**Driverless multidirectional forklift for long loads**

**Who and why**
- We run warehouses under contract for steel and timber merchants, and we build and maintain our own trucks.
- Bars, beams and boards need wide aisles today. We want a driverless forklift that carries them lengthwise along the aisle, moves in any direction and turns on the spot.

**Load and work**
- 3,000 kg, centred 600 mm ahead of the fork face.
- Picks loads up from the floor in front of the truck, on 100 mm bearers, and places them on racks up to 5,800 mm.
- Fork spacing set by the truck itself, from 600 to 2,200 mm between centres.
- Forks tip back at least 4°, so that round stock stays on.
- Travels at 1.5 m/s or more with the load low. Lifts the full load at 0.2 m/s or more.
- Lifts up to a quarter of the time, and works 2.5 hours between charges.

**Limits**
- At most 3,200 mm along the aisle and 2,800 mm across it, forks drawn in.
- Passes a 3,700 mm doorway.
- Unladen mass at most 7,200 kg.
- 48 V, to suit our chargers.

**Site and safety**
- Indoors, 5 to 35 °C, dusty, with people on foot.
- Old concrete: one wheel may stand 50 mm above or below the plane of the other three, and all must keep their grip.
- Stops within 2 m from full speed, laden.
- ISO 3691-4 applies.

**Volume, cost and making**
- 40 trucks a year.
- A middle-priced product: cost matters, but downtime matters more. Our fitters want wearing parts that they can order from a catalogue.
- We have a general fabrication and machine shop with painting and assembly, and the usual outside foundries, forges, moulders, gear cutters, heat treaters and electronics firms.

The designer's answer:

**What the brief asks of the structure**

The payload weighs 29.4 kN. I plan on 5,600 kg for the truck, but my tally of the pieces comes nearer 6,400 kg, so I work the loads out with the higher figure. Two cases govern: the load held out in front, and the load raised to full height while the truck moves along the aisle. Loads that depend on the mass are estimates until the truck is weighed.

x runs along the forks. The forks point to -x, and the aisle runs along y.

**1. Carry the load between the wheels**

A counterbalanced truck would put its front axle behind the forks, about 890 mm from the load's centre. That is 2,670 kg m. Only some 1,300 mm would remain behind the axle, so ballast centred at 650 mm would need 4.1 t merely to balance.

Instead, two low arms carry the front wheels ahead of the load's centre, and the whole mast rolls forward between them to pick up. While travelling, the load's centre lies 398 mm inside the front axis.

**2. Reach past the arms, by chain**

The forks must come down in front of the arms, and also in front of the scanner at the near arm's corner. A reach of 1,380 mm leaves 63 mm behind the upright shank, but a downward tilt of 3° would leave only about 8 mm. Play and bending under load could use up those 8 mm and knock askew a scanner that protects people. The tilt cylinders therefore retract only 9 mm from upright, which limits the downward tilt to 1°. That leaves about 63 - 55 / 3 = 45 mm but gives less freedom to slip the forks out from under a load.

A plain cylinder of that stroke opens to more than 2,760 mm, while only 1,995 mm lies between the cross beam and the carriage's nose at full reach. So a duplex chain lies fixed along each arm and an oil motor drives a 30-tooth sprocket along it. Each motor gives 900 N m / 0.091 m = 9.9 kN.

Reached out, the payload alone puts 46 kN on each front roller; with mast and positioner I estimate 59 kN. On a 149.6 mm roller with 36 mm of tread that is about 900 MPa of contact pressure, so 450 HB strips line both flanges of the S355 rails.

**3. Three mast stages**

Closed, the mast is 3,280 mm high. The fork tops rise from 78 mm through 2,040 mm of free lift and two strokes of 2,200 mm, to 6,518 mm. A two-stage mast that used the whole doorway would reach only about 5,160 mm.

- One 90 mm ram lifts the fork carriage through two leaf chains at 2:1. About 4.2 t hangs there, which needs 130 bar.
- Two 65 mm rams lift the middle stage, and two more chains lift the inner stage twice as far. That needs about 145 bar of the 190 available.
- The 52 L/min pump gives 131 mm/s a stage before losses. I count on 120, or 240 mm/s at the forks.

Swaying along the aisle is the mast's weak side. Hollow ties and diagonal braces make a frame of the outer and middle stages, behind the channels and clear of the moving stages. I still expect 20 to 35 mm of sway per kN at full height. Raised or reached out, the truck therefore creeps at 0.2 m/s.

**4. Let the two frames rock**

On a rigid frame a 50 mm hollow would lift one wheel, possibly a driven and braked one. A 90 mm lengthwise pin joins the arms to the rear frame and allows ±2°, or 65 mm over the 1,870 mm front track.

About 33 kN crosses the joint: some 52 kN on the rear wheels, less 19 kN for the rear frame. It acts about 93 mm from the pin's root, which gives 3.1 kN m and 43 MPa. Full braking adds about 16.8 × 0.32 = 5.4 kN m, which makes some 120 MPa in all, so the pin's steel and fatigue strength must still be worked out. Two greased bronze bushes with flanges carry the pin. They are a catalogue size, 90 × 110 × 80 mm, so that fitters can order them, and the pivot tube is bored to suit.

**5. Steer all four stations without end**

No cable crosses a steering axis, so there are no end stops, and the truck can move in any direction and turn on the spot. All four stations use the same type of slewing ring, gear, pinion and 1 kW gear motor.

Reached out, I estimate 41 kN on each front station. Turning a single 180 mm tyre on the spot would take about 0.6 × 41,000 × 0.045 = 1,110 N m. Twin 90 mm wheels turn against each other and need roughly half of that, within the drive's 800 N m. A 160 mm drive wheel under 26 kN needs about 620 N m.

**6. Drive and brake at the rear**

Each 15 N m motor stands on its steering axis above a 28:1 gearbox. The pair gives 4.2 kN at the floor continuously, before losses, against about 1.8 kN of rolling resistance. At 2 m/s the wheels turn at 95 rpm.

The two 60 N m brakes give 2 × 60 × 28 / 0.2 = 16.8 kN, or about 0.18 g laden.

**7. Spread and tilt the forks**

A frame 2,760 mm wide carries the forks on T-shaped sliders with bronze pads; spacing runs from 500 to 2,500 mm. Each fork's cylinder barrel is 1,600 mm long, more than half the frame, so it is anchored at the opposite end.

The payload turns the frame with 29.4 × 0.85 = 25 kN m. Two 63 mm cylinders, 490 mm below the pivot, give up to 58 kN m.

**8. Power, cooling and seeing**

The battery holds 48 V × 560 Ah = 26.9 kWh and stands in the rear beam, where it also helps to balance the reached-out load. Most controls sit in the near cabinet; pump, tank, valves and two of the inverters sit in the far hood.

The pump inverter's 570 W pass into a 0.1 K/W heat sink with its own fan: 14 K of mean warming at a quarter of the time. Whether the pump motor and the oil stay cool enough at that duty isn't shown yet; their heat must be worked out before release. Three floor scanners stand proud of the faces that they watch, and a fourth looks from the mast.

**9. Hoses and cables**

Mast hoses hang in an energy chain that forms a U beside the far upright, then cross behind the mast and climb over pulleys. Two smaller chains beside the mast carry the load sensor's lead to the fork carriage. Harnesses between the frames keep a free length for the rocking.

**How the pieces are made**

At 40 trucks a year, patterns and dies would hardly pay.
- Frames, carriages and mast plates: S355, laser- or flame-cut and welded. Steering seats are milled after welding, because welding would pull them out of true.
- Rails, mast uprights and hollow ties: sawn from rolled channel and hollow section.
- Arm skins, corner walls and wheel guards: S235, cut and folded. Cabinet walls and lids: 3 mm DC01.
- Pins, stubs and bush seats: turned. Gears: C45 blanks, hobbed.
- Bought: motors, gearboxes, rings, wheels, pivot bushes, rollers, cylinders, chains, forks, battery and all electronics but the output boards. Fitters can order all of these.

**Assembly and service**

1. Weld, machine and paint both frames; press in the bushes and join the frames with the pin.
2. Lift the wheel stations in from below, with the rear gear motors already in place; add the front gear motors, the traction motors and the brakes.
3. Nest the mast stages, shim the rollers and bolt the mast to its carriage.
4. Roll the carriage in from the arm tips, then close the rails with the reach stops.
5. Hang the positioner and screw on the forks.
6. Set the cabinets on rubber mounts, fit them out, and lower in the battery.
7. Lay hoses and cables, fill, bleed and zero the steering.

The battery lifts straight out. A door, a side cover, hatches and deck covers give access to most of the rest.

**Check against the brief**

| Target | Verdict |
|---|---|
| 3,000 kg at 600 mm | To be tested; forks rated 2 × 2,000 kg, which their maker must still confirm for shanks drilled for our screws, chains about 5.7 times their load |
| 100 mm bearers, 5,800 mm racks | Met: 78 and 6,518 mm |
| Spacing 600–2,200 mm | Met: 500–2,500 mm |
| Tip back 4° | Met: 5° |
| Travel 1.5 m/s | Met: 2 m/s, mast closed and drawn in |
| Lift 0.2 m/s | Met: 0.24 m/s |
| 2.5 h between charges | To be tested; 80% of the battery allows a mean of 26.9 × 0.8 / 2.5 = 8.6 kW |
| 3,200 × 2,800 mm | Met: 2,903 mm over scanner shelf and stop button, about 2,975 with the forks fully apart; 2,506 mm over the scanners, about 2,525 with the forks tipped back |
| Doorway 3,700 mm | Met: 3,280 mm |
| Mass 7,200 kg | To be weighed; 5,600 planned, about 6,400 tallied |
| 48 V | Met |
| 5–35 °C, dust | To be tested; the fans need dust filters, which aren't in the model yet |
| 50 mm floor error | Met: 65 mm |
| Stop in 2 m | To be tested; 1.12 m of braking leaves 0.88 m, or 0.44 s at 2 m/s, for reaction; if that is too short, the top speed must come down |
| ISO 3691-4 | To be tested, stability first |
| Catalogue wearing parts | Partly met: wheels, bearings, pivot bushes, rollers and chains; missed for slide pads, strips, sheaves, reach sprockets and steering gears, which are our own parts |
| Middle price | Not costed; parts and working hours must be priced first |

Before release, the sheaves must become catalogue parts, with their pins sized to suit. The model doesn't have this change yet. I must still check that a catalogue sheave keeps the chains in line with their anchors and is hardly wider than ours: at the top of the free lift the crosshead's pulleys reach 151 mm from the truck's middle, and the tilt cylinders' pins begin at 155 mm. For the slide pads, strips, reach sprockets and steering gears I have a question for the buyer: would finished spares on the shelf do, or is a dearer redesign round catalogue parts worth its price?

The trade-offs I accept are a heavy mast and positioner, little downward tilt, creeping when raised or reached out, and, only if they pass the stopping test, modest brakes.

design.py (build123d, millimetres) builds the pieces and their assembly, and ends with product, the parts list, where each made piece names the folder of its shop programs. Part 1 of 7:

FILE: design.py
"""Driverless multidirectional sideloader: 3 t, 48 V, three-stage reach mast, fork positioner."""

import functools
import math

from build123d import *

# The forks point to -x; x = 0 is the front of the rear frame, y = 0 the middle of the truck. Near is -y, far is +y.
# The plates of a weldment are dimensioned from the truck's datum, for its far side.

SIDES = (-1, 1)
PLATE, HEAVY = 20, 25  # the usual plates of frames and mast
BEND_R = 12  # inside radius of the frames' skins
CLEAR = {3: 3.4, 4: 4.5, 5: 5.5, 6: 6.6, 8: 9, 10: 11, 12: 13.5, 16: 17.5, 20: 22}  # ISO 273, medium
PITCH = {3: 0.5, 4: 0.7, 5: 0.8, 6: 1, 8: 1.25, 10: 1.5, 12: 1.75, 16: 2, 20: 2.5}
CAP_HEAD = {3: 5.5, 4: 7, 5: 8.5, 6: 10, 8: 13, 10: 16, 12: 18, 16: 24, 20: 30}  # ISO 4762
WELD_NUT = {5: (10, 4), 6: (11, 5), 8: (14, 6.5), 10: (17, 8), 12: (19, 10)}  # DIN 929: across flats and height
NUT_HOLE = {5: 7, 6: 8, 8: 10.5, 10: 12.5, 12: 14.8}  # for a weld nut's pilot
SUNK_HEAD = {8: 17.9, 12: 26.9, 16: 30}  # ISO 10642; M16 to DIN 7991

# Load arms
ARM_TIP, ARM_END = -1490, -20
ARM_Y0, ARM_Y1 = 630, 1150
ARM_Z0, DECK_Z, SKIN_T = 167, 490, 8
DECK_UNDER, ARM_INSIDE = DECK_Z - SKIN_T, ARM_Y1 - SKIN_T
NOSE_Z, ARCH_X = 365, -1125  # the skin is cut away round the wheels
ARCH_R, ARM_END_R = 40, 20  # the skin's inside corners carry the wheel's load: behind the guard, and where the deck narrows at the arm's end
RAIL_Y, RAIL_Z, RAIL_H, RAIL_D, RAIL_WALL = 655, 278, 198, 70, 20
RAIL_BACK, RAIL_Z0, RAIL_Z1 = RAIL_Y + RAIL_D, RAIL_Z - RAIL_H / 2, RAIL_Z + RAIL_H / 2
END_T, STOP_L, STOP_H, BUFFER_T = 15, 30, 100, 10
RAIL_X0, BEAM_X, BEAM_T = ARM_TIP + END_T, 530, 30
FLANGE_X, FLANGE_T = 790, 15  # the cross beam's bottom flange keeps the arms from spreading
STOP_SCREWS = [(RAIL_X0 + STOP_L / 2, RAIL_Z + z) for z in (-32, 0, 32)]
STRIP_T, STRIP_H = 4, 144
TRACK_Z = (RAIL_Z0 + RAIL_WALL, RAIL_Z1 - RAIL_WALL - STRIP_T)  # both flanges are lined, over the rollers' whole tread
STRIP_Y = RAIL_BACK - RAIL_WALL - STRIP_T
STRIP_SCREWS = [(-1440 + 265 * k, RAIL_Z + z) for k in range(8) for z in (-64, 64)]
WALL_Y, WALL_T = 674, 15  # the wall behind the reach chain
SWITCH_AT, SWITCH_PITCH, SWITCH_LEAD = (-1130, 392), 60, (-986, 402)  # slows the mast before the end of its reach
HOME_SWITCH = (518, 400)  # on the cross beam: the far cheek damps it while the mast is drawn in
WEB_X, WEB_Y = -1050, RAIL_BACK + PLATE
BULKHEAD_T, BULKHEAD_X = 12, (-600, ARM_END - 12)
ARM_DUCT = (900, 400, 70)  # y, z and diameter of the cable way through each arm
COVER_X, COVER_R, SEAT_T = -250, 160, 8
BOX_X = -700  # behind this the arm is a closed box
COVER_SCREWS = [(-1100 + 280 * k, y) for k in range(4) for y in (-140, 140)]
GUARD_Z0, GUARD_X1, GUARD_Y0 = 142, -965, 1062
GUARD_SCREWS = [(x, z) for x in (-1086, -1025) for z in (260, 344)]
GUARD_CABLE, DUCT_X, DUCT_L, DUCT_W, DUCT_D = (-1019, 202), -1245, 115, 30, 18
ARM_LAMPS = [(-1374, 398), (-1344, 398)]

# Safety scanners; u runs along the truck's side from the corner and v inward
SCANNER_R, SCANNER_H, SCANNER_BASE, SCANNER_PITCH = 55, 147, 55, 70
SCANNER_UV, SCANNER_Z, SCANNER_TOP_T = (-5, -107), 312, 5  # each floor scanner stands proud of both faces that it watches
SCANNER_WINDOW, SKIRT_H, FENDER_H = (205, 38), 50, 26
SKIRT_PATH = [(-5, 76), (-64, -79), (-64, -155), (0, -187), (262, -7)]
SKIRT_SCREWS = {0: (40, 95), 3: (130, 275)}  # along the skirt's first and last face
SKIRT_SCREW_Z, COVER_H, FRONT_COVER, SIDE_COVER = 298, 85, (5, 110), (45, 305)
SHELF_Z, SCANNER_SHELF_T = 150, 10  # the plate under each floor scanner
REAR_SCANNER, SCANNER_NOTCH, SCANNER_SHELF = 12, 60, (-100, 75)  # from both far corners of the rear frame

# Rear frame
FRAME_X, FRAME_Y, FRAME_Z0, FRAME_Z1, CORNER_T = 865, 1380, 160, 680, 10
BAY_Y = 650  # the mast's bay between the two corners
GAP_Y, GAP_Z = 778, 516  # the opening through which the rails rock
BAY_X, BAY_FLOOR_Z, BAY_FLOOR_T = 600, 400, 12  # the rear beam, which holds the battery
REAR_X = FRAME_X - PLATE
HATCH = [(63, 338), (347, 338), (381, 514), (63, 514)]
HATCH_SCREWS = [(81, 355), (333, 355), (360, 497), (81, 497)]
FRAME_SLOTS = [(x, 206 + 53 * k) for x in (437, 500) for k in range(3)]
FRAME_LAMPS = [(785, 397), (815, 397)]
BUMPER_X, BUMPER_Y, BUMPER_Z, BUMPER_T = 478, 1000, 572, 15
TOP_T, FOOT_D, FOOT_H = 10, 50, 20
FEET = [(x, y) for x in (70, 795) for y in (700, 1325)]
CORNER_DUCT = (150, 900, 60)

# Frame joint
PIVOT_Z, PIVOT_D, PIVOT_PLAY, PIVOT_BOSS_D, TUBE_D, ROCK = 320, 90, 0.1, 150, 158, 2
BOSS_X, BOSS_L, PIN_HEAD_T, PIN_HEAD_D = 515, 65, 12, 140
BUSH_D, BUSH_L, BUSH_FLANGE_D, BUSH_FLANGE_T = 110, 70, 120, 10  # a catalogue size, 80 long with its flange
TUBE_X = BOSS_X + BOSS_L + BUSH_FLANGE_T
TUBE_L = FRAME_X + 10 - TUBE_X
PIVOT_L = BOSS_L + TUBE_L + 2 * BUSH_FLANGE_T + 0.3
PIN_CIRCLE, CAP_CIRCLE, CAP_T, NIPPLE_D = 118, 56, 15, 8

# Wheel stations
LOAD_AXIS, DRIVE_AXIS = (-1285, 935), (590, 1030)
SPIN_X = -700
LOAD_WHEEL_D, LOAD_WHEEL_W, LOAD_WHEEL_Y, TREAD_T = 343, 90, 30, 23
DRIVE_WHEEL_D, DRIVE_WHEEL_W, WHEEL_CIRCLE, WHEEL_SEAT = 400, 160, 130, 48
AXLE_D, AXLE_SEAT_D, BEARING_D, BEARING_W, SPACER_L, BEARING_Z = 50, 60, 90, 20, 30, 4  # bearing 6210
AXLE_PRESS, PRESS, BEARING_PRESS = 0.06, 0.08, 0.02  # interference; PRESS: of wrapped bushes and roller hubs
CAP_DISC_D, CAP_DISC_Z, CAP_DISC_CIRCLE = 250, 85, 120
BLADE_T, SWIVEL_D, SWIVEL_Z = 50, 250, 350
WASHER_D, WASHER_T = 58, 10
MODULE, GEAR_TEETH, PINION_TEETH, GEAR_T, BACKLASH, GEAR_BORE = 4, 92, 44, 25, 0.2, 130
GEAR_CENTRES = MODULE * (GEAR_TEETH + PINION_TEETH) / 2
RING_D, RING_H, RING_RACE, RING_INNER, RING_OUTER, RING_HOLES = 320, 40, 234, 180, 280, 8
RING_SEAT = 20.5  # the floor of the inner ring's counterbores
RECESS, SPIGOT_H, PILOT_PLAY = 2, 3, 0.1  # ring, gear, swivel and motor are centred on each other, in seats that are milled after welding
LOAD_GEAR_Z, DRIVE_GEAR_Z = SWIVEL_Z + HEAVY - SPIGOT_H, 482
LOAD_PLATE_Z, DRIVE_PLATE_Z = [z + GEAR_T + RING_H - RECESS for z in (LOAD_GEAR_Z, DRIVE_GEAR_Z)]
SPLINES, SHAFT_D, SPLINE_D, SPLINE_W, SPLINE_PLAY, SHAFT_SHORT = 8, 32, 38, 6, 0.08, 1.5  # ISO 14; a shaft ends short of its hub
STEER_BOX, STEER_PITCH, STEER_SPIGOT, STEER_SHAFT = 120, 90, 70, 63
STEER_PLATE_Z = LOAD_GEAR_Z - STEER_SHAFT
MESH_POST_L, MESH_SCREWS = (30, 70), [(70, -80), (70, 80)]  # the pinion guards, front and rear; x leads away from the gear
MOTOR_R, MOTOR_H, MOTOR_CIRCLE, MOTOR_SPIGOT = 105, 290, 232, 140
BRAKE_D, BRAKE_H, BRAKE_CIRCLE = 165, 65, 145
COUNTER_Y, HELICAL_RATIO, BEVEL_RATIO = 125, 4, 7

# Reach
REACH = 1380  # the forks come down ahead of the arms, and clear the scanner even when tilted fully down
CHAIN_PITCH, CHAIN_ROLLER, CHAIN_ROWS, CHAIN_INNER, CHAIN_PLATE, CHAIN_W = 19.05, 12.07, 19.46, 11.68, 16, 42  # ISO 606 12B-2
CHAIN_Y, CHAIN_Z, CHAIN_PINS, CHAIN_LUG = 665.5, 433, range(-75, 7), (58, 90)
SPROCKET_X, SPROCKET_TEETH = 10, 30
SPROCKET_R = SPROCKET_TEETH * CHAIN_PITCH / 2 / math.pi
SPROCKET_Y, SPROCKET_HUB_Z, SPROCKET_H = CHAIN_Y - SPROCKET_R, 385, 64
CHAIN_X0, CHAIN_X1 = [SPROCKET_X + CHAIN_PITCH * pin for pin in (CHAIN_PINS[0], CHAIN_PINS[-1])]
CHAIN_SCREWS = [(x, CHAIN_Z + side * 16) for x in (CHAIN_X0 - 44, CHAIN_X1 + 55) for side in SIDES]
CHAIN_DOWEL, CHAIN_DOWEL_D, TAKE_UP = (CHAIN_X0 - 22, CHAIN_Z), 16, 25  # a dowel holds the front anchor, and a screw draws the rear one tight
TENSION_X = CHAIN_X1 + CHAIN_LUG[1] + TAKE_UP
ROLLER_GAP, ROLLER_W, STUB_D, STUB_COLLAR_D, STUB_COLLAR_T = 52, 40, 60, 76, 5
MAST_SEAT, REACH_SEAT, SEAT_PLAY = 60, 70, 0.4  # each stub passes through its plate or web in a hole of this size, and is welded on both sides
SHIM_T = 2  # the shims behind each roller and beside the mast are chosen from 0.5 to 4, to suit the weldments
ROLLER_SEAT = STUB_COLLAR_T + SHIM_T
REACH_ROLLER_D, REACH_ROLLERS = 149.6, (20, 450)  # all rollers are chosen from oversizes to suit their channels
SLED_Y = STRIP_Y - ROLLER_GAP - HEAVY  # inner face of the reach carriage's side plates
SLED_X0, SLED_X1, SLED_Z0, SLED_Z1 = 75, 480, 140, 360
SLED_TOP, SLED_NOSE = SLED_Z0 + HEAVY, SPROCKET_X - 95
CHEEK_BACK, CHEEK_Z, GUSSET_X, GUSSET_Z, BUFFER_Z = BEAM_X - FOOT_H, 690, (115, 430), 390, 300  # the cheeks meet the rear buffers
CHEEK_RELIEF, RELIEF_Z = 3, (350, 360)  # above the buffers the cheeks stand back, so that the rollers meet the cross beam before the home switch is touched
REACH_FLAG_X, REACH_FLAG_H = (SPROCKET_X - 50, SWITCH_AT[0] + REACH + 40), 35  # it damps the reach switch from there to the end of the reach
MOTOR_HOSES = (390, 575, 250)  # the reach motors' hoses pass a cheek at this x, a gusset at this y, and both at this z
HAT_T, HAT_Z, HAT_SCREWS = 5, DECK_Z + 4, [(x, 528) for x in (88, 110)]  # the covers over the sprockets
OIL_MOTOR_PITCH, OIL_MOTOR_SPIGOT, OIL_MOTOR_W = 106.4, 82.55, 86  # two-bolt flange SAE A

# Mast
MAST_X, CHANNEL_W, CHANNEL_D, CHANNEL_WALL, STAGE_STEP = 100, 164, 64, 20, 72
MAST_MID, MAST_BACK = MAST_X + CHANNEL_W / 2, MAST_X + CHANNEL_W
OUTER_Y = 504  # backs of the channels
MIDDLE_Y, INNER_Y, CHEEK_Y = OUTER_Y - STAGE_STEP, OUTER_Y - 2 * STAGE_STEP, OUTER_Y + SHIM_T
OUTER_Z, MIDDLE_Z, INNER_Z = (SLED_TOP + HEAVY, 3160), (215, 3235), (240, 3240)
MAST_ROLLER_D, STAGE_ROLLERS, STAGE_LIFT = 123.6, (75, 685), 2200
STAGE_STOP = 35  # a block so far below a channel's top keeps the rollers in, should the chains go slack
MAST_BOLTS = [(MAST_MID + x, z) for x in (-42, 42) for z in (420, 630)]
# Ties and braces make a stiff frame of each stage, against swaying along the aisle. Hollow sections to EN 10219: depth, height and wall
OUTER_TIE, MIDDLE_TIE, BRACE = (100, 200, 4), (80, 160, 4), (50, 30, 3)
LEG_T, LEG_LAND, VENT_D = 30, 6, 4  # a tie is welded between two solid legs, which stand out so far all round
TIE_X, TIE_Z, TIE_Y = (336, 336 + MIDDLE_TIE[0]), [305 + 715 * k for k in range(4)], MIDDLE_Y - CHANNEL_D + 10
OUTER_TIE_X, OUTER_TIE_Z, TIE_HOLE, TIE_HOLE_X = (428, 428 + OUTER_TIE[0]), (1100, 2290), 36, 457  # the hoses pass through the outer ties
STRAP_H, STRAP_R, STRAP_Z, STRAP_X, STRAP_KNEE = 200, 100, 2820, OUTER_TIE_X[1], 385
OUTER_RUN, OUTER_RISE = 880, OUTER_TIE_Z[1] - OUTER_TIE_Z[0] - OUTER_TIE[1]  # of the braces
MIDDLE_RUN, MIDDLE_RISE = 660, TIE_Z[1] - TIE_Z[0] - MIDDLE_TIE[1]
TOP_BRACE = ((440, OUTER_TIE_Z[1]), (-330, STRAP_Z + 110))  # y and z of its ends, on the backs of the upper tie and the strap
HEAD_Z, HEAD_T, HEAD_BACK = 3170, 60, 430
HEAD_RIB_T, HEAD_RIB_H = 40, 50
SIDE_RAM, SIDE_RAM_D, SIDE_ROD_D, SIDE_RAM_L, GUIDE_Z = (315, 462), 82, 65, 2500, 2550
FREE_RAM_X, FREE_RAM_D, FREE_ROD_D, FREE_RAM_L, SHELF_T = 164, 120, 90, 1250, 50
PORT_L, PORT_DROP = 13, 80  # a ram's port stands out so far, so far below its top
FREE_DOWN, FREE_UP, CROSSHEAD_Z, CROSSHEAD_W = 1040, 1000, 2160, 144
INNER_TIE_H, INNER_TIE_Z, TOP_TIE_Z = 200, (INNER_Z[0] + SHELF_T, 1300), 2990
SHEAVE_D, SHEAVE_TREAD, SHEAVE_W, PULLEY_W, SHEAVE_RIM = 150, 128, 44, 34, 4  # for leaf chain BL 834 (ISO 4347 LH 1634)
HEAD_SHAFT, HANGER_T = (384, 3078), 15  # the head keeps the chains on their sheaves
STAGE_CHAIN_Y, STAGE_HOSE_Y = 215, 115
FREE_CHAIN_Y = (CROSSHEAD_W + SHEAVE_W + 1) / 2
FREE_HOSE_Y = FREE_CHAIN_Y + (SHEAVE_W + PULLEY_W + 1) / 2
HANGER_Y = STAGE_CHAIN_Y + SHEAVE_W / 2 + 0.5 + HANGER_T
LUG_W, LUG_L, LUG_HOLE, ANCHOR_X = 50, 46, 24, 460  # chain anchor lugs, and the anchors in the outer stage's bar
ANCHOR_H, ANCHOR_SHANK, ANCHOR_RISE = 55, 85, 28  # a nut on each side of the lug sets a chain by 10 either way
LUG_Z = {"outer": 2860, "bottom": 400, "middle": 1350, "carriage": 1380}
PIN_D, PIN_PLAY, CLIP_PLAY, CLIP_T, CLIP_GROOVE, CLIP_SLOT = 40, 0.08, 0.8, 1.75, 37.5, 1.85  # DIN 471
PIN_BOSS, SET_SCREW = 45, 20  # metal round a pin's middle; the M8 set screw that keeps it from turning
LINER_D, TILT_LINER_L, SHEAVE_LINER_L, SLEEVE_D = 44, 30, 40, 52  # wrapped bushes to ISO 3547
FLAG_Z, FLAG_H, FLAG_T, FLAG_HOLES = (870, 2850), 70, 8, (14, 48)  # they carry the inner stage's trough
WEB_UNIT_X, JUNCTION_Z = 52, 2050  # so far from the web's middle: the stage switch under the lower flag, and the junction box on the far side
SHIELD_X, SHIELD_Y, SHIELD_Z, SHIELD_WINDOW = 70, 610, (866, 2560), (1345, 1700)
SHIELD_SCREWS = [(OUTER_Y - CHANNEL_WALL / 2, z) for z in (883, 1322, 1930, 2540)]
# The hose chain hangs in a U from the shield to a post on the cross beam. It is 2,100 long, and at full reach needs 2,000 at its least radius of 125
HOSE_H, HOSE_W, HOSE_SIDE, HOSE_BAR, HOSE_PITCH, HOSE_Y = 70, 60, 5, 6, 50, 576
HOSE_POST, HOSE_POST_X, HOSE_FOOT = (60, 24, 4), BEAM_X + 3, HOSE_H / 2 + 2
HOSE_ENDS = ((SHIELD_X + 3 + HOSE_FOOT, 1750), (HOSE_POST_X - HOSE_FOOT, 1230))  # x and z of the pins in its brackets
HOSE_BEND_Z, HOSE_R, HOSE_CURVE, HOSE_SWING = 740, (HOSE_ENDS[1][0] - HOSE_ENDS[0][0]) / 2, 45, (46, 68)  # its two runs swing so far at full reach
HOSE_PIN_D, HOSE_BRACKET_H, HOSE_SCREWS = 24, 100, [(side * 15, 75) for side in SIDES]
HOSE_RISE, RACK_Y, RACK_T = 190, 400, 4  # so far above the chain's front end the hoses cross the mast, tied to a rack
CLAMP_Z, CLAMP_SCREWS, CLAMP_LEADS = 2528, (556, 596), {594: 12, 560: 7}  # at the shield's top; y and diameter of the leads that it holds
TIE_SCREWS = [(side * 280, 3078) for side in SIDES]  # they close the threads for the inner stage's lifting eyes
ENCODER_Z, ENCODER_PITCH, WIRE_X, MAST_LAMP = 2978, 175, 168, (100, 565, 3090)
# Two energy chains beside the mast: the second leads from the outer stage to the inner one, the first from there to the lift carriage.
# Each hangs in a trough that is open to the front, where its loop leaves it
TROUGH_W, TROUGH_D, TROUGH_WALL, TROUGH_X, TROUGH_Z = 50, 40, 3, (157, 323), (720, 3150)  # x of their backs
DRAG_H, DRAG_W, DRAG_WALL, DRAG_PITCH, DRAG_Y, DRAG_Z = 30, 38, 4, 50, -OUTER_Y - LEG_T - TROUGH_W / 2, 1370
DRAG_X, DRAG_LOOPS, DRAG_END_Z = [x - TROUGH_WALL - DRAG_H / 2 for x in TROUGH_X], (1300, 880), (1900, 950)  # heights of the loops' centres and of the moving ends
DRAG_END_L, DRAG_FOOT, DRAG_SCREWS, DRAG_ARM_T = 60, 5, (15, 45), 8  # the end brackets
SENSOR_Y, SENSOR_BASE, SENSOR_TILT = OUTER_Y + LEG_T + TROUGH_W, (255, 2730), 55
SENSOR_SCREWS = [(230, 2850), (405, 2825)]

# Lift carriage and tilt
LIFT_X, LIFT_Z, LIFT_ROLLERS = 39, (1300, 2230), (1390, 2130)
LIFT_Y = INNER_Y - CHANNEL_WALL - ROLLER_GAP - HEAVY  # inner face of the roller plates
CLEVIS_W, EYE_W, EYE_R, EAR_W, EAR_PLATE = 76, 74.5, 35, 73, 75
TILT_Y = LIFT_Y - CLEVIS_W / 2
RIB_Y = (LIFT_Y - CLEVIS_W - HEAVY, LIFT_Y)
TILT_PIVOT, TILT_ROD, TILT_BASE = (-35, 2150), (-40, 1660), (210, 1660)
TILT_DOWN, TILT_UP, TILT_STROKE = 1, 5, (-9, 43)  # further down, the forks would come too near the scanner
REACH_BOX, JUNCTION_PITCH = (335, 450), 130  # the reach encoder, on the near cheek
REACH_WIRE = (-570, 474)
LIFT_VALVE, LOAD_SENSOR, LOAD_SENSOR_PITCH = (0, 1400), (225, 1440), 90

# Fork positioner
CARRIAGE_X, CARRIAGE_Y, CARRIAGE_Z = -185, 1380, (1605, 2250)
PROFILE_H, PROFILE_D, PROFILE_WALL, LIP_H, LIP_T = 91, 50, 15, 28, 22
PROFILE_BACK = CARRIAGE_X + LIP_T + PROFILE_D
ROWS = [CARRIAGE_Z[1] - PROFILE_H / 2, CARRIAGE_Z[1] - PROFILE_H * 1.5, CARRIAGE_Z[0] + PROFILE_H * 1.5, CARRIAGE_Z[0] + PROFILE_H / 2]
SLIDER_ROWS = {-1: (ROWS[1], ROWS[3]), 1: (ROWS[0], ROWS[2])}
SLIDER_H, SLIDER_D, SLIDER_NECK, SLIDER_SPAN = 53, 55, 31, (-70, 830)
GREASE_D, NIPPLE_DEPTH = 4, 12
PAD_W, PAD_T, PAD_LEG, PAD_L, PAD_PIN, PAD_PIN_D, PAD_PIN_L = 33, 3, 12.5, 140, 30, 6, 20  # bronze pads, greased through their pins, with 1 of play all round
SLIDER_HEAD = PAD_W - 2 * PAD_T - 0.2
LIP_BEVEL, LIP_CHAMFER = PROFILE_WALL - 1, 4  # the bevel is the groove of the lip's weld, which goes right through the flange
SLIDER_SCREWS, SLIDER_THREAD = (0, 310, 520, 730), 34
FACE_H, FACE_T, HORN_T, HORN_L, CARRIER_W, CARRIER_Z = 70, 15, 10, 265, 140, (1400, 2265)
FACE_X = PROFILE_BACK - PROFILE_WALL - 1 - PAD_T - SLIDER_D - FACE_T
CARRIER_X = FACE_X - HORN_T - HEAVY
FORK_W, FORK_T, FORK_L, FORK_TIP_T, FORK_Z, FORK_Y = 125, 50, 1200, 18, (1068, 2450), 395
FORK_X, FORK_IN, FORK_OUT = CARRIER_X - FORK_T, 145, 855
FORK_SCREWS = [(y, 1660 + 185 * k) for k in range(4) for y in (-38, 38)] + [(0, 1475)]
FLAG_SCREWS, BRACKET_EYE, BRACKET_HOLE = (2300, 2380), (162, 2405), 16  # the energy chain's bracket on each fork
SHIFT_X, SHIFT_Z, SHIFT_BASE, SHIFT_EYE, SHIFT_D, SHIFT_L, SHIFT_BLOCK = -152, {-1: 1850, 1: 2025}, 1290, 490, 76, 1600, 75
SHIFT_FOOT, SHIFT_FOOT_T = [(50, 1450), (50, 1490)], 12  # the screws of a second foot at the gland keep the cylinder from buckling
TRAY_Z, TRAY_W, TRAY_H, TRAY_OFFSET, TRAY_SCREWS = 2285, 70, 18, 20, (-1290, -300, 300, 1290)
SPACER_D, EYE_AT = 20, (840, 2050)
WIRE_SENSORS, WIRE_PITCH = ((-510, 1938), (330, 1938)), 130

# Cabinets
SHEET_T, SHEET_R, FLOOR_T = 3, 8, 6
CABINET_Y, SEAM_Y, CABINET_Z0, CABINET_Z1 = 655, 701, FRAME_Z1 + FOOT_H, 1457
FLOOR_Z = CABINET_Z0 + FLOOR_T
POST_H, LID_INSET, HOOD_KNEE, HOOD_SLOPE = 100, 20, 845, 12
LID_Z = CABINET_Z1 + POST_H + SHEET_T
ROOF_SCREWS = [(-y, CABINET_Z1 - 20) for y in (725, 1252)]
ROOF_PLAY, ANGLE_LEG, ANGLE_T, ANGLE_L, ANGLE_HOLE = 1, 40, 6, 30, 25  # the roof drops in with play all round, and lies on four angles
ROOF_TOP_SCREWS = [(x, y) for x in (SHEET_T + ANGLE_HOLE, FRAME_X - SHEET_T - ANGLE_HOLE) for y, _ in ROOF_SCREWS]
LID_POSTS = [(x, -y) for x in (70, 795) for y in (725, 1310)]
HOOD_POSTS = [(x, y) for x in (45, 820) for y in (760, 1220)]
NEAR_LAMP, FAR_LAMP, LAMP_LEAD = (680, -1250), (85, 1305), 60
DOOR_X, HINGE_AT, HINGE_Z, HINGE_H = (58, 807), (56.5, -FRAME_Y - 7), (815, 1342), 28
DOOR_SWING = 120
DOOR_LOOP, DOOR_LOOP_PITCH = (124, -1340, 740), 6  # beside the hinge the door's leads hang side by side in a U, down to this height
POCKET_X, POCKET_W, POCKET_H, POCKET_Z, POCKET_DEEP, POCKET_T = 412, 253, 160, (1277, 1057), (70, 22), 2
DISPLAY_SCREWS = [(x, y) for x in (-75, 75) for y in (-40, 40)]
BUTTON_HOLE, BUTTONS = 22.3, [(736, 1432 - 37 * k) for k in range(5)]  # IEC 60947-5-1
KEY_SWITCH, SELECTOR, LATCH, STOP_BUTTON, FAR_STOP = (337, 1274), (337, 1216), (730, 1205), (329, 1391), (430, 1230)
FAN_AT, FAN_PITCH, STOP_PITCH = (1214, 951), 105, 50
CHAFE_Y, CHAFE_Z, CHAFE_SCREWS = (-697, -667), (704, 812), [(-682, z) for z in (772, 798)]  # a plate at the cabinet's inner corner
CABINET_FANS = [(-980, 1220), (-1160, 1220)]  # they blow in at the back, and the air leaves past the traction motor
SERVICE_X, SERVICE_Z, SERVICE_LAP = (200, 760), (750, 1150), 30  # the opening in the hood's outer side
SERVICE_SCREWS = [(x, z + side * SERVICE_LAP / 2) for x in (SERVICE_X[0], sum(SERVICE_X) / 2, SERVICE_X[1]) for z, side in zip(SERVICE_Z, SIDES)]
CROSS_DUCT, BATTERY_DUCT, HOSE_DUCT, HOOD_DUCT = (575, 1400), (730, 1400), (230, 1400), (210, 765)  # x and z; the last x and y
FLOOR_HOLE, DUCT_HOLE, BRIDGE_D, BRIDGE_WALL, BRIDGE_Y = 80, 96, 88.9, 2, CABINET_Y + 15
PANEL_T, BOSS_D, BOSS_H, FAR_BOSS_H = 8, 20, 20, 83  # behind the far panel lie a heat sink and a fan for each inverter
SINK_SIZE, SINK_H, SINK_BASE, SINK_FINS, SINK_SCREWS = 190, 53, 10, 19, [(x * 80, y * 83) for x in SIDES for y in SIDES]
NEAR_PANEL, FAR_PANEL = ((70, 795), (770, 1360)), ((910, 1365), (955, 1310))
NEAR_PANEL_Y, FAR_PANEL_X = -CABINET_Y - SHEET_T - BOSS_H, FRAME_X - SHEET_T - FAR_BOSS_H
BOARD_SIZE, BOARD_R, BOARD_T, BOARD_STAND = (140, 90), 3, 1.6, 10
TERMINALS = {"bus": (-44, 34), "markers": (-53, -34), "spot": (-39, -34), "fan": (-25, -34), "brake": (-11, -34), "relay": (5, -34), "valves": (31, -34)}
TERMINAL_H, BOARD_HOLES = 12, [*[(x, y) for x in (-65, 65) for y in (-40, 40)], (0, 40), (0, -18)]
ENTRIES = {"bus": 8, "markers": 4, "spot": 5, "fan": 5, "brake": 5, "relay": 6, "valves": 10}  # one sealed cable entry over each terminal
CASE_WALL, CASE_SEAT, ENTRY_H, CASE_SCREWS = 3, 8, 10, [(x * 68, y * 53) for x in SIDES for y in SIDES]  # the boards' sealed cases
UNITS = {  # width, height, depth, plugs and power studs of the bought electrics
    "Inverter": (190, 140, 75, 3, 5), "Steering drive": (76, 100, 50, 4, 0), "Vehicle controller": (150, 100, 45, 6, 0), "Navigation computer": (200, 120, 70, 5, 0),
    "Safety controller": (180, 90, 100, 14, 0), "Safety relay": (80, 90, 100, 4, 0), "Converter": (130, 90, 60, 5, 0), "Contactor": (90, 90, 90, 1, 2), "Main fuse": (126, 70, 45, 1, 3),
    "Fuse box": (342, 110, 60, 5, 9), "Converter fuse": (34, 80, 45, 2, 0), "Radio": (120, 70, 40, 0, 0), "Board case": (152, 122, 48, 0, 0)}
NEAR_UNITS = {"Inverter": [(665, 880)], "Steering drive": [(300, 880), (385, 880)], "Vehicle controller": [(175, 880)], "Navigation computer": [(186, 1265)],
              "Safety controller": [(165, 1075)], "Safety relay": [(300, 1075)], "Converter": [(497, 880)], "Contactor": [(592, 1260), (492, 1260)], "Main fuse": [(712, 1265)],
              "Fuse box": [(530, 1075)], "Converter fuse": [(745, 1075)], "Board case": [(366, 1275)]}
FAR_UNITS = {"Inverter": [(1032, 1215), (1226, 1215)], "Steering drive": [(1165, 1055), (1250, 1055)], "Board case": [(1030, 1040)]}
RADIO_AT = (230, -1200)
RADIO_SCREWS = [(RADIO_AT[0] + side * (UNITS["Radio"][0] / 2 + 10), RADIO_AT[1]) for side in SIDES]
PUMP_AT, PUMP_H, PUMP_SCREWS = (140, 1140), 135, [(side * x, y) for x, y in ((80, -215), (40, 215)) for side in SIDES]
TANK_AT, TANK_SIZE, FILTER_X, SUCTION_X = (520, 772), (460, 205, 620), 150, -170  # 56 litres
BAFFLE_X, BAFFLE_H, DRAIN, DRAIN_D, DRAIN_BOSS_D, DRAIN_BOSS_L = 70, 250, (-120, 18), 16, 30, 12
CLEAN_OUT_X, CLEAN_OUT, CLEAN_OUT_LAP, GASKET_T = -20, (130, 130), 25, 2
CLEAN_OUT_SCREWS = [(x * 77, y * 77) for x in (-1, 0, 1) for y in (-1, 0, 1) if x or y]
FILTER_PITCH, SUCTION_PITCH = 110, 70
TANK_SCREWS = [(x, y) for x in (-247, 247) for y in (-45, 45)]
VALVE_AT, VALVE_SCREWS = (525, 1285), [(-110, 0), (110, 0)]
BATTERY_Y, BATTERY_Z, BATTERY_SCREWS = 620, 1340, (-500, -170, 170, 500)


# ---------------------------------------------------------------- features that many pieces share


def circle_of(diameter, count, start=0.0, at=(0, 0)):
    """Points on a bolt circle."""
    turns = [math.radians(start + 360 * k / count) for k in range(count)]
    return [(at[0] + diameter / 2 * math.cos(a), at[1] + diameter / 2 * math.sin(a)) for a in turns]


def square_of(pitch, at=(0, 0)):
    return [(at[0] + x * pitch / 2, at[1] + y * pitch / 2) for x in SIDES for y in SIDES]


def ears(at, pitch):
    """The two screws of a small unit, side by side."""
    return [(at[0] + side * pitch / 2, at[1]) for side in SIDES]


def ring_circle(diameter, at=(0, 0)):
    return circle_of(diameter, RING_HOLES, 180 / RING_HOLES, at)


def moved(points, by):
    return [(x + by[0], y + by[1]) for x, y in points]


def both_halves(points):
    """A closed outline from its right half."""
    return [*points, *[(-x, *rest) for x, *rest in reversed(points)]]


def span(x0, x1, y0, y1, radius=0.0, mode=Mode.ADD):
    """A rectangle from edge to edge."""
    with Locations(((x0 + x1) / 2, (y0 + y1) / 2)):
        if radius:
            RectangleRounded(abs(x1 - x0), abs(y1 - y0), radius, mode=mode)
        else:
            Rectangle(abs(x1 - x0), abs(y1 - y0), mode=mode)


def outline(*corners, mode=Mode.ADD):
    """A polygon; a third number rounds that corner."""
    face = Face(Wire.make_polygon([c[:2] for c in corners]))
    for x, y, radius in (c for c in corners if len(c) == 3):
        face = face.fillet_2d(radius, [face.vertices().sort_by_distance((x, y, 0))[0]])
    add(face if face.normal_at().Z > 0 else -face, mode=mode)


def discs(diameter, *points, mode=Mode.ADD):
    with Locations(*points):
        Circle(diameter / 2, mode=mode)


def holes(diameter, *points):
    discs(diameter, *points, mode=Mode.SUBTRACT)


def block(x0, x1, y0, y1, z0, z1, mode=Mode.ADD):
    with Locations((min(x0, x1), min(y0, y1), min(z0, z1))):
        Box(abs(x1 - x0), abs(y1 - y0), abs(z1 - z0), align=Align.MIN, mode=mode)


def facing(at, way, across=None):
    """A place whose z axis points that way."""
    return Plane(at, x_dir=across, z_dir=way).location


def rod(diameter, length, way, *starts, mode=Mode.ADD):
    with Locations(*[facing(at, way) for at in starts]):
        Cylinder(diameter / 2, length, align=(Align.CENTER, Align.CENTER, Align.MIN), mode=mode)


def drill(diameter, depth, way, *mouths):
    rod(diameter, depth, way, *mouths, mode=Mode.SUBTRACT)


def countersink(size, depth, way, *mouths):
    with Locations(*[facing(at, -Vector(way)) for at in mouths]):
        CounterSinkHole(CLEAR[size] / 2, SUNK_HEAD[size] / 2, depth, 90)


def turned(*profile, mode=Mode.ADD):
    """Revolves (diameter, z) points about z."""
    revolve(Face(Wire.make_polygon([(d / 2, 0, z) for d, z in profile])), Axis.Z, mode=mode)


def channel(width, depth, wall, length):
    """A rolled channel along z, its back on y = 0."""
    block(-width / 2, width / 2, 0, depth, 0, length)
    block(wall - width / 2, width / 2 - wall, wall, depth, 0, length, mode=Mode.SUBTRACT)


def hollow_bar(section, length):
    """A rectangular hollow section along z, about its middle."""
    width, height, wall = section
    with BuildSketch(mode=Mode.PRIVATE) as ring:
        RectangleRounded(width, height, 2 * wall)
        RectangleRounded(width - 2 * wall, height - 2 * wall, wall, mode=Mode.SUBTRACT)
    extrude(ring.sketch, length / 2, both=True)


def folded(path, thickness, radius):
    """The section of a folded sheet: one face runs along the path, and the metal lies to its left."""
    points = [Vector(p) for p in path]
    ways = [(b - a).normalized() for a, b in zip(points, points[1:])]
    lefts = [Vector(-w.Y, w.X) for w in ways]
    other = [p + (a + b) * (thickness / (1 + a.dot(b))) for p, a, b in zip(points, [lefts[0], *lefts], [*lefts, lefts[-1]])]
    face = Face(Wire.make_polygon([*points, *reversed(other)]))
    for k in range(1, len(points) - 1):
        outer, inner = (points[k], other[k]) if ways[k - 1].cross(ways[k]).Z > 0 else (other[k], points[k])
        for corner, r in ((inner, radius), (outer, radius + thickness)):
            face = face.fillet_2d(r, [face.vertices().sort_by_distance(corner)[0]])
    return face


def flange(start, end, thickness, radius, angle, corners):
    """Folds a flange down from the edge start-end of a level sheet's underside; the sheet lies left of that edge.
    corners: the flange's outline, as (along the edge, out from the bend)."""
    start, end, up = Vector(start), Vector(end), Vector(0, 0, thickness)
    along = (end - start).normalized()
    out, axis = along.cross(Vector(0, 0, 1)), Axis(start - Vector(0, 0, radius), along)
    add(Solid.revolve(Face(Wire.make_polygon([start, end, end + up, start + up])), angle, axis))
    add(Solid.extrude(Face(Wire.make_polygon([start + along * u + out * v for u, v in corners])), up).rotate(axis, angle))


def toothed(teeth, flank):
    """A wheel's outline with a tooth on +x. flank: three (radius, half angle of the tooth) from root to tip."""
    def point(k, radius, angle):
        return Vector(radius, 0).rotate(Axis.Z, 360 * k / teeth + angle)
    edges = []
    for k in range(teeth):
        rise, fall = [point(k, r, -a) for r, a in flank], [point(k, r, a) for r, a in reversed(flank)]
        edges += [Edge.make_three_point_arc(*rise), Edge.make_line(rise[-1], fall[0]), Edge.make_three_point_arc(*fall),
                  Edge.make_line(fall[-1], point(k + 1, flank[0][0], -flank[0][1]))]
    return Face(Wire(edges))


def involute(base, radius):
    pressure = math.acos(min(base / radius, 1))
    return math.tan(pressure) - pressure


def spur_gear(teeth):
    pitch = MODULE * teeth / 2
    base, half = pitch * math.cos(math.radians(20)), (math.pi * MODULE / 2 - BACKLASH) / 2 / pitch
    return toothed(teeth, [(r, math.degrees(half + involute(base, pitch) - involute(base, r))) for r in (pitch - 1.25 * MODULE, pitch - 0.3 * MODULE, pitch + MODULE)])


def hexagon(flats, z0, z1, mode=Mode.ADD):
    extrude(Face(Wire.make_polygon([(x, y, z0) for x, y in circle_of(flats / math.cos(math.pi / 6), 6)])), z1 - z0, dir=(0, 0, 1), mode=mode)


def spline(start, length, mode=Mode.ADD):
    """Along z; subtracted, its hub, which clears the shaft's tips and flanks."""
    tip, width = (SPLINE_D / 2 - 0.3, SPLINE_W - SPLINE_PLAY) if mode == Mode.ADD else (SPLINE_D / 2, SPLINE_W)
    rod(SHAFT_D, length, UP, (0, 0, start), mode=mode)
    with Locations((0, 0, start + length / 2)), PolarLocations(tip / 2, SPLINES):
        Box(tip, width, length, mode=mode)


def handed(piece, side):
    """The far piece as it is, or its mirror image for the near side."""
    return piece if side > 0 else piece.mirror(Plane.XZ)


UP, DOWN, FRONT, BACK, NEAR, FAR = (0, 0, 1), (0, 0, -1), (-1, 0, 0), (1, 0, 0), (0, -1, 0), (0, 1, 0)


# ---------------------------------------------------------------- front frame: the U of the load arms


def make_cross_beam():
    with BuildPart() as beam:
        with BuildSketch():
            span(-WEB_Y, WEB_Y, ARM_Z0, DECK_Z)
            holes(PIVOT_BOSS_D + 2, (0, PIVOT_Z))
            for side in SIDES:
                span(side * 160, side * 450, PIVOT_Z - 65, PIVOT_Z + 85, 60, Mode.SUBTRACT)
        extrude(amount=BEAM_T)
        drill(10, 16, UP, *[(side * (CHEEK_Y + HEAVY / 2), BUFFER_Z, 0) for side in SIDES])
        drill(6, 14, UP, (*REACH_WIRE, 0), *[(HOME_SWITCH[0], HOME_SWITCH[1] + side * SWITCH_PITCH / 2, 0) for side in SIDES])
    return beam.part


def make_beam_flange():
    with BuildPart() as plate:  # it passes under the rear beam
        with BuildSketch():
            back = BEAM_X + BEAM_T
            outline((back, -WEB_Y), (back + 90, -WEB_Y, 20), (FLANGE_X, 130 - WEB_Y, 60), (FLANGE_X, WEB_Y - 130, 60), (back + 90, WEB_Y, 20), (back, WEB_Y))
            holes(60, (TUBE_X + TUBE_L / 2, 0))  # for the grease gun
        extrude(amount=FLANGE_T)
    return plate.part


def make_pivot_boss():
    with BuildPart() as boss:
        shoulder, collar = BEAM_X + BEAM_T - BOSS_X, PIVOT_BOSS_D + 20
        turned((PIVOT_D + 2, 0), (PIVOT_BOSS_D - 2, 0), (PIVOT_BOSS_D, 1), (PIVOT_BOSS_D, shoulder), (collar, shoulder), (collar, BOSS_L), (PIVOT_D, BOSS_L), (PIVOT_D, 1))
        drill(12, 26, UP, *[(x, y, 0) for x, y in circle_of(PIN_CIRCLE, 4, 45)])
    return boss.part


def make_reach_rail():
    with BuildPart() as rail:
        channel(RAIL_H, RAIL_D, RAIL_WALL, BEAM_X - RAIL_X0)
        drill(6, 14, NEAR, *[(z - RAIL_Z, RAIL_WALL, x - RAIL_X0) for x, z in STRIP_SCREWS])
        drill(12, RAIL_WALL, NEAR, *[(z - RAIL_Z, RAIL_WALL, x - RAIL_X0) for x, z in STOP_SCREWS])
    return rail.part


def make_running_strip():
    with BuildPart() as strip:  # a hard track: the front rollers bear on the lower one, the rear rollers on the upper
        with BuildSketch():
            span(RAIL_X0, BEAM_X - 10, RAIL_Y, STRIP_Y)
        extrude(amount=STRIP_T)
    return strip.part


def make_wear_strip():
    with BuildPart() as strip:
        with BuildSketch():
            span(RAIL_X0, BEAM_X - 10, RAIL_Z - STRIP_H / 2, RAIL_Z + STRIP_H / 2)
            holes(7.5, *STRIP_SCREWS)
            holes(CLEAR[12] + 1, *STOP_SCREWS)
        extrude(amount=STRIP_T)
    return strip.part


def make_chain_wall():
    with BuildPart() as wall:
        with BuildSketch():
            nose = ARM_TIP + SKIN_T
            outline((nose, RAIL_Z1), (BEAM_X, RAIL_Z1), (BEAM_X, DECK_UNDER), (nose + BEND_R, DECK_UNDER), (nose, DECK_UNDER - BEND_R))
            holes(10, *CHAIN_SCREWS)
            holes(CHAIN_DOWEL_D, CHAIN_DOWEL)
            holes(6, *ears(SWITCH_AT, SWITCH_PITCH))
            with Locations(SWITCH_LEAD):
                SlotOverall(26, 18, rotation=90, mode=Mode.SUBTRACT)
        extrude(amount=WALL_T)
    return wall.part


def make_tension_lug():
    with BuildPart() as lug:
        with BuildSketch():
            outline((WALL_Y, CHAIN_Z - 35), (WALL_Y, CHAIN_Z + 35), (WALL_Y - 22, CHAIN_Z + 18, 5), (WALL_Y - 22, CHAIN_Z - 18, 5))
            holes(CLEAR[10], (CHAIN_Y, CHAIN_Z))
        extrude(amount=PLATE)
    return lug.part


def make_arm_web():
    with BuildPart() as web:
        with BuildSketch():
            span(WEB_X, BEAM_X, RAIL_Z0, DECK_UNDER)
            span(BULKHEAD_X[0] + 40, BULKHEAD_X[1] - 30, RAIL_Z0 + 35, RAIL_Z1 - 30, 60, Mode.SUBTRACT)  # here the rail's own web closes the box
        extrude(amount=PLATE)
    return web.part


def make_arm_floor():
    with BuildPart() as floor:
        with BuildSketch():
            edge = RAIL_Y + 8  # it backs the rail's flange, and is open below the wheels and the steering motor
            outline((RAIL_X0, edge), (BEAM_X, edge), (BEAM_X, WEB_Y), (ARM_END, WEB_Y, 10), (ARM_END, ARM_INSIDE), (BOX_X, ARM_INSIDE), (BOX_X, WEB_Y, 60),
                    (WEB_X, WEB_Y), (WEB_X - 40, RAIL_BACK - 3), (RAIL_X0, RAIL_BACK - 3))
        extrude(amount=RAIL_Z0 - ARM_Z0)
    return floor.part


def make_arm_bulkhead():
    with BuildPart() as bulkhead:
        with BuildSketch():
            top = DECK_UNDER - SEAT_T
            outline((WEB_Y, RAIL_Z0), (ARM_INSIDE, RAIL_Z0), (ARM_INSIDE, top - BEND_R), (ARM_INSIDE - BEND_R, top), (WEB_Y, top))
            holes(ARM_DUCT[2], ARM_DUCT[:2])
        extrude(amount=BULKHEAD_T)
    return bulkhead.part


def ring_plate():
    with BuildPart() as plate:
        with BuildSketch():
            span(ARM_TIP + SKIN_T, LOAD_AXIS[0] + 175, WALL_Y + WALL_T, ARM_INSIDE)
            holes(CLEAR[16], *ring_circle(RING_OUTER, LOAD_AXIS))
            holes(20, LOAD_AXIS)
            holes(CLEAR[10], *square_of(290, LOAD_AXIS)[::3])  # they hold it down for milling
        extrude(amount=HEAVY)
        drill(RING_D + PILOT_PLAY, RECESS, UP, (*LOAD_AXIS, 0))
    return plate.part


def make_near_ring_plate():
    with BuildPart() as plate:
        add(handed(ring_plate(), -1))
    return plate.part


def make_far_ring_plate():
    return ring_plate()


def make_steering_plate():
    with BuildPart() as plate:
        with BuildSketch():
            centre = (LOAD_AXIS[0] + GEAR_CENTRES, LOAD_AXIS[1])
            span(centre[0] - 77, centre[0] + 83, WEB_Y, ARM_INSIDE)
            holes(STEER_SPIGOT, centre)
            holes(CLEAR[10], *square_of(STEER_PITCH, centre))
            holes(6, *moved(MESH_SCREWS, centre))
        extrude(amount=HEAVY)
    return plate.part


def cover_shape(radius, mode=Mode.ADD, end=COVER_X):
    """The oblong of a deck cover, running back from the load wheels' steering axis."""
    with Locations(((LOAD_AXIS[0] + end) / 2, LOAD_AXIS[1])):
        SlotCenterToCenter(end - LOAD_AXIS[0], 2 * radius, mode=mode)


@functools.cache
def arm_skin():
    corner, relief = SKIN_T + BEND_R, 5
    x0, y1, drop = ARM_TIP + corner, ARM_Y1 - corner, DECK_Z - corner
    with BuildPart() as skin:
        with BuildSketch(Plane.XY.offset(DECK_UNDER)):
            span(x0, ARM_END, ARM_Y0, y1)
            span(ARM_END, BEAM_X, ARM_Y0, WEB_Y)  # runs on over the rail
            span(x0, x0 + relief, y1 - relief, y1, mode=Mode.SUBTRACT)
            cover_shape(COVER_R, Mode.SUBTRACT)
        extrude(amount=SKIN_T)
        side, nose, ear = ARM_END - x0 - relief, y1 - relief - ARM_Y0, relief + BEND_R - 0.5
        flange((ARM_END, y1, DECK_UNDER), (x0 + relief, y1, DECK_UNDER), SKIN_T, BEND_R, 90,
               [(0, 0), (side, 0), (side, relief), (side + ear, relief), (side + ear, drop - NOSE_Z), (ARM_END - ARCH_X, drop - NOSE_Z), (ARM_END - ARCH_X, drop - ARM_Z0), (0, drop - ARM_Z0)])
        flange((x0, y1 - relief, DECK_UNDER), (x0, ARM_Y0, DECK_UNDER), SKIN_T, BEND_R, 90,
               [(0, 0), (nose, 0), (nose, drop - NOSE_Z), (-ear, drop - NOSE_Z), (-ear, relief), (0, relief)])
        fillet(skin.edges().filter_by(Axis.Y).sort_by_distance((ARCH_X, ARM_Y1, NOSE_Z))[0], ARCH_R)
        fillet(skin.edges().filter_by(Axis.Z).sort_by_distance((ARM_END, WEB_Y, DECK_Z))[0], ARM_END_R)
        drill(NUT_HOLE[12], SKIN_T, NEAR, *[(x, ARM_Y1, z) for x, z in GUARD_SCREWS])
        drill(20, SKIN_T, NEAR, *[(x, ARM_Y1, z) for x, z in ARM_LAMPS])
        drill(18, SKIN_T, NEAR, (GUARD_CABLE[0], ARM_Y1, GUARD_CABLE[1]))
    return skin.part


def make_near_arm_skin():
    with BuildPart() as skin:
        add(handed(arm_skin(), -1))
    return skin.part


def make_far_arm_skin():
    return arm_skin()


def make_cover_seat():
    with BuildPart() as seat:  # welded from below round its outer edge, clear of the cover
        with BuildSketch():
            cover_shape(COVER_R + 20)
            cover_shape(COVER_R - 35, Mode.SUBTRACT, BOX_X - COVER_R + 60)
            holes(RING_OUTER + 28, LOAD_AXIS)  # clears the heads of the ring's screws
            holes(8, *moved(COVER_SCREWS, (0, LOAD_AXIS[1])))
        extrude(amount=SEAT_T)
    return seat.part


def make_deck_cover():
    with BuildPart() as cover:
        with BuildSketch():
            cover_shape(COVER_R - 1.5)
        extrude(amount=SKIN_T)
        countersink(8, SKIN_T, DOWN, *[(x, y + LOAD_AXIS[1], SKIN_T) for x, y in COVER_SCREWS])
    return cover.part


def make_rail_end_plate():
    with BuildPart() as plate:
        with BuildSketch():
            web = RAIL_BACK - RAIL_WALL  # the rail's mouth stays open for the rollers
            outline((RAIL_Y, ARM_Z0), (790, ARM_Z0, 6), (806, NOSE_Z - 27, 40), (830, NOSE_Z), (web, NOSE_Z), (web, TRACK_Z[0], 4), (RAIL_Y, TRACK_Z[0]))
            outline((732, NOSE_Z - 16, 4), (770, NOSE_Z - 16, 4), (758, 272, 3), (746, 272, 3), mode=Mode.SUBTRACT)
        extrude(amount=END_T)
    return plate.part


def make_reach_stop():
    with BuildPart() as stop:
        block(-STOP_L / 2, STOP_L / 2, -HEAVY / 2, HEAVY / 2, -STOP_H / 2, STOP_H / 2)
        drill(CLEAR[12], HEAVY, FAR, *[(0, -HEAVY / 2, z - RAIL_Z) for _, z in STOP_SCREWS])
    return stop.part


def make_reach_buffer():
    with BuildPart() as pad:
        with BuildSketch():
            span(STRIP_Y - HEAVY, STRIP_Y - 1, RAIL_Z - STOP_H / 2, RAIL_Z + STOP_H / 2, 4)
        extrude(amount=BUFFER_T)
    return pad.part

def wheel_guard(bottom, window):
    top, y1 = NOSE_Z - 2, ARM_Y1 + SKIN_T
    with BuildPart() as guard:
        extrude(Pos(0, 0, bottom) * folded([(GUARD_X1, y1), (ARM_TIP, y1), (ARM_TIP, GUARD_Y0 - 20)], SKIN_T, BEND_R), top - bottom, dir=UP)
        with BuildSketch(Plane.XZ.offset(-y1)):
            outline((GUARD_X1, GUARD_Z0), (GUARD_X1, top), (GUARD_X1 - 42, top))
        extrude(amount=SKIN_T, mode=Mode.SUBTRACT)
        with BuildSketch(Plane.YZ.offset(ARM_TIP)):
            outline((GUARD_Y0 - 20, GUARD_Z0), (GUARD_Y0 + 10, GUARD_Z0), (GUARD_Y0 - 6, top - 22, 30), (GUARD_Y0 - 20, top))
            discs(14, (1094, 203), (1094, 330))
        extrude(amount=SKIN_T, mode=Mode.SUBTRACT)
        drill(CLEAR[12], SKIN_T, NEAR, *[(x, y1, z) for x, z in GUARD_SCREWS])
        if window:
            block(ARM_TIP, ARM_TIP + SCANNER_WINDOW[0], y1 - SCANNER_WINDOW[1], y1, SCANNER_Z - SCANNER_H - 3, SCANNER_Z + SCANNER_TOP_T, mode=Mode.SUBTRACT)
            drill(18, SKIN_T, NEAR, (GUARD_CABLE[0], y1, GUARD_CABLE[1]))
    return guard.part


def make_scanner_guard():
    with BuildPart() as guard:
        add(handed(wheel_guard(GUARD_Z0, True), -1))
    return guard.part


def make_wheel_guard():
    return wheel_guard(ARM_Z0, False)


def skirt_face(k, along, z):
    """A place on the outside of one of the skirt's faces, looking outward."""
    start, end = Vector(SKIRT_PATH[k]), Vector(SKIRT_PATH[k + 1])
    way = (end - start).normalized()
    return facing(start + way * along + Vector(0, 0, z), way.cross(Vector(UP)), way)


def skirt_screws(z):
    return [skirt_face(k, along, z) for k, places in SKIRT_SCREWS.items() for along in places]


def drill_at(diameter, start, end, places):
    """Holes between two depths under each place."""
    with Locations(*[place * Pos(0, 0, -end) for place in places]):
        Cylinder(diameter / 2, end - start, align=(Align.CENTER, Align.CENTER, Align.MIN), mode=Mode.SUBTRACT)


def make_scanner_roof():
    with BuildPart() as roof:
        with BuildSketch():
            u, v = SCANNER_WINDOW[0] - 1, SCANNER_WINDOW[1] - 1
            outline((0, SKIRT_PATH[0][1]), SKIRT_PATH[0], *[(x, y, 6) for x, y in SKIRT_PATH[1:-1]], SKIRT_PATH[-1], (SKIRT_PATH[-1][0], 0), (u, 0), (u, v), (0, v))
            holes(CLEAR[6], *ears(SCANNER_UV, SCANNER_PITCH))
        extrude(amount=SCANNER_TOP_T)
    return roof.part


def make_scanner_floor():
    with BuildPart() as floor:  # the fender is screwed to its edge
        with BuildSketch():
            u, v, corner = SKIRT_PATH[-1][0], SKIRT_PATH[0][1], SKIN_T + BEND_R
            outline(*[(x, y, 2 * SCANNER_TOP_T) for x, y in SKIRT_PATH[1:-1]], SKIRT_PATH[-1], (u, 0), (0, 0, corner), (0, v), SKIRT_PATH[0])
            add(folded(SKIRT_PATH, SCANNER_TOP_T, SCANNER_TOP_T), mode=Mode.SUBTRACT)
            span(-10, 0, v - 8, v, mode=Mode.SUBTRACT)
            span(u - 12, u, -20, 0, mode=Mode.SUBTRACT)
        extrude(amount=SCANNER_SHELF_T)
        drill_at(5, SCANNER_TOP_T, SCANNER_TOP_T + 11, skirt_screws(SCANNER_SHELF_T / 2))
    return floor.part


def make_scanner_skirt():
    with BuildPart() as skirt:
        extrude(folded(SKIRT_PATH, SHEET_T, SHEET_T), SKIRT_H, dir=UP)
        drill_at(NUT_HOLE[5], 0, SHEET_T, skirt_screws(SKIRT_SCREW_Z - SCANNER_Z + SKIRT_H))
    return skirt.part


def make_scanner_fender():
    with BuildPart() as fender:
        extrude(folded(SKIRT_PATH, SCANNER_TOP_T, SCANNER_TOP_T), FENDER_H, dir=UP)
        drill_at(CLEAR[5], 0, SCANNER_TOP_T, skirt_screws(SHELF_Z + SCANNER_SHELF_T / 2 - GUARD_Z0))
    return fender.part


def scanner_cover(length, screws):
    with BuildPart() as cover:
        with BuildSketch():
            span(*length, SCANNER_Z - COVER_H, SCANNER_Z, 3)
            holes(CLEAR[5], *[(along, SKIRT_SCREW_Z) for along in screws])
        extrude(amount=SHEET_T)
    return cover.part


def make_scanner_front_cover():
    return scanner_cover(FRONT_COVER, SKIRT_SCREWS[0])


def make_scanner_cover():
    return scanner_cover(SIDE_COVER, SKIRT_SCREWS[3])


def make_scanner_shelf():
    """One above and one below each scanner of the rear frame, about its axis."""
    inner, outer = SCANNER_SHELF
    with BuildPart() as shelf:
        with BuildSketch():
            outline((inner, inner), (outer, inner, 50), (outer, outer, outer - 5), (inner, outer, 50))
            holes(CLEAR[6], *circle_of(SCANNER_PITCH, 2, -45))
        extrude(amount=SCANNER_SHELF_T)
    return shelf.part


def make_cable_duct():
    with BuildPart() as duct:
        channel(DUCT_W, DUCT_D, SHEET_T, DUCT_L)
    return duct.part


def make_hose_post():
    with BuildPart() as post:  # it stands on the cross beam
        pin = HOSE_ENDS[1][1] - DECK_Z
        channel(*HOSE_POST, pin + HOSE_BRACKET_H)
        drill(CLEAR[6], HOSE_POST[2], FAR, *[(y, 0, pin + z) for y, z in HOSE_SCREWS])
    return post.part


# ---------------------------------------------------------------- rear frame and frame joint


def scanner_notch(corner, mode=Mode.ADD, way=1):
    """The room for a scanner in a wall that runs this way to the corner, with a slot for the shelf above it"""
    span(corner - way * SCANNER_NOTCH, corner, FRAME_Z0, SCANNER_Z, mode=mode)
    span(corner + way * (REAR_SCANNER + SCANNER_SHELF[0]), corner, SCANNER_Z, SCANNER_Z + SCANNER_SHELF_T, mode=mode)
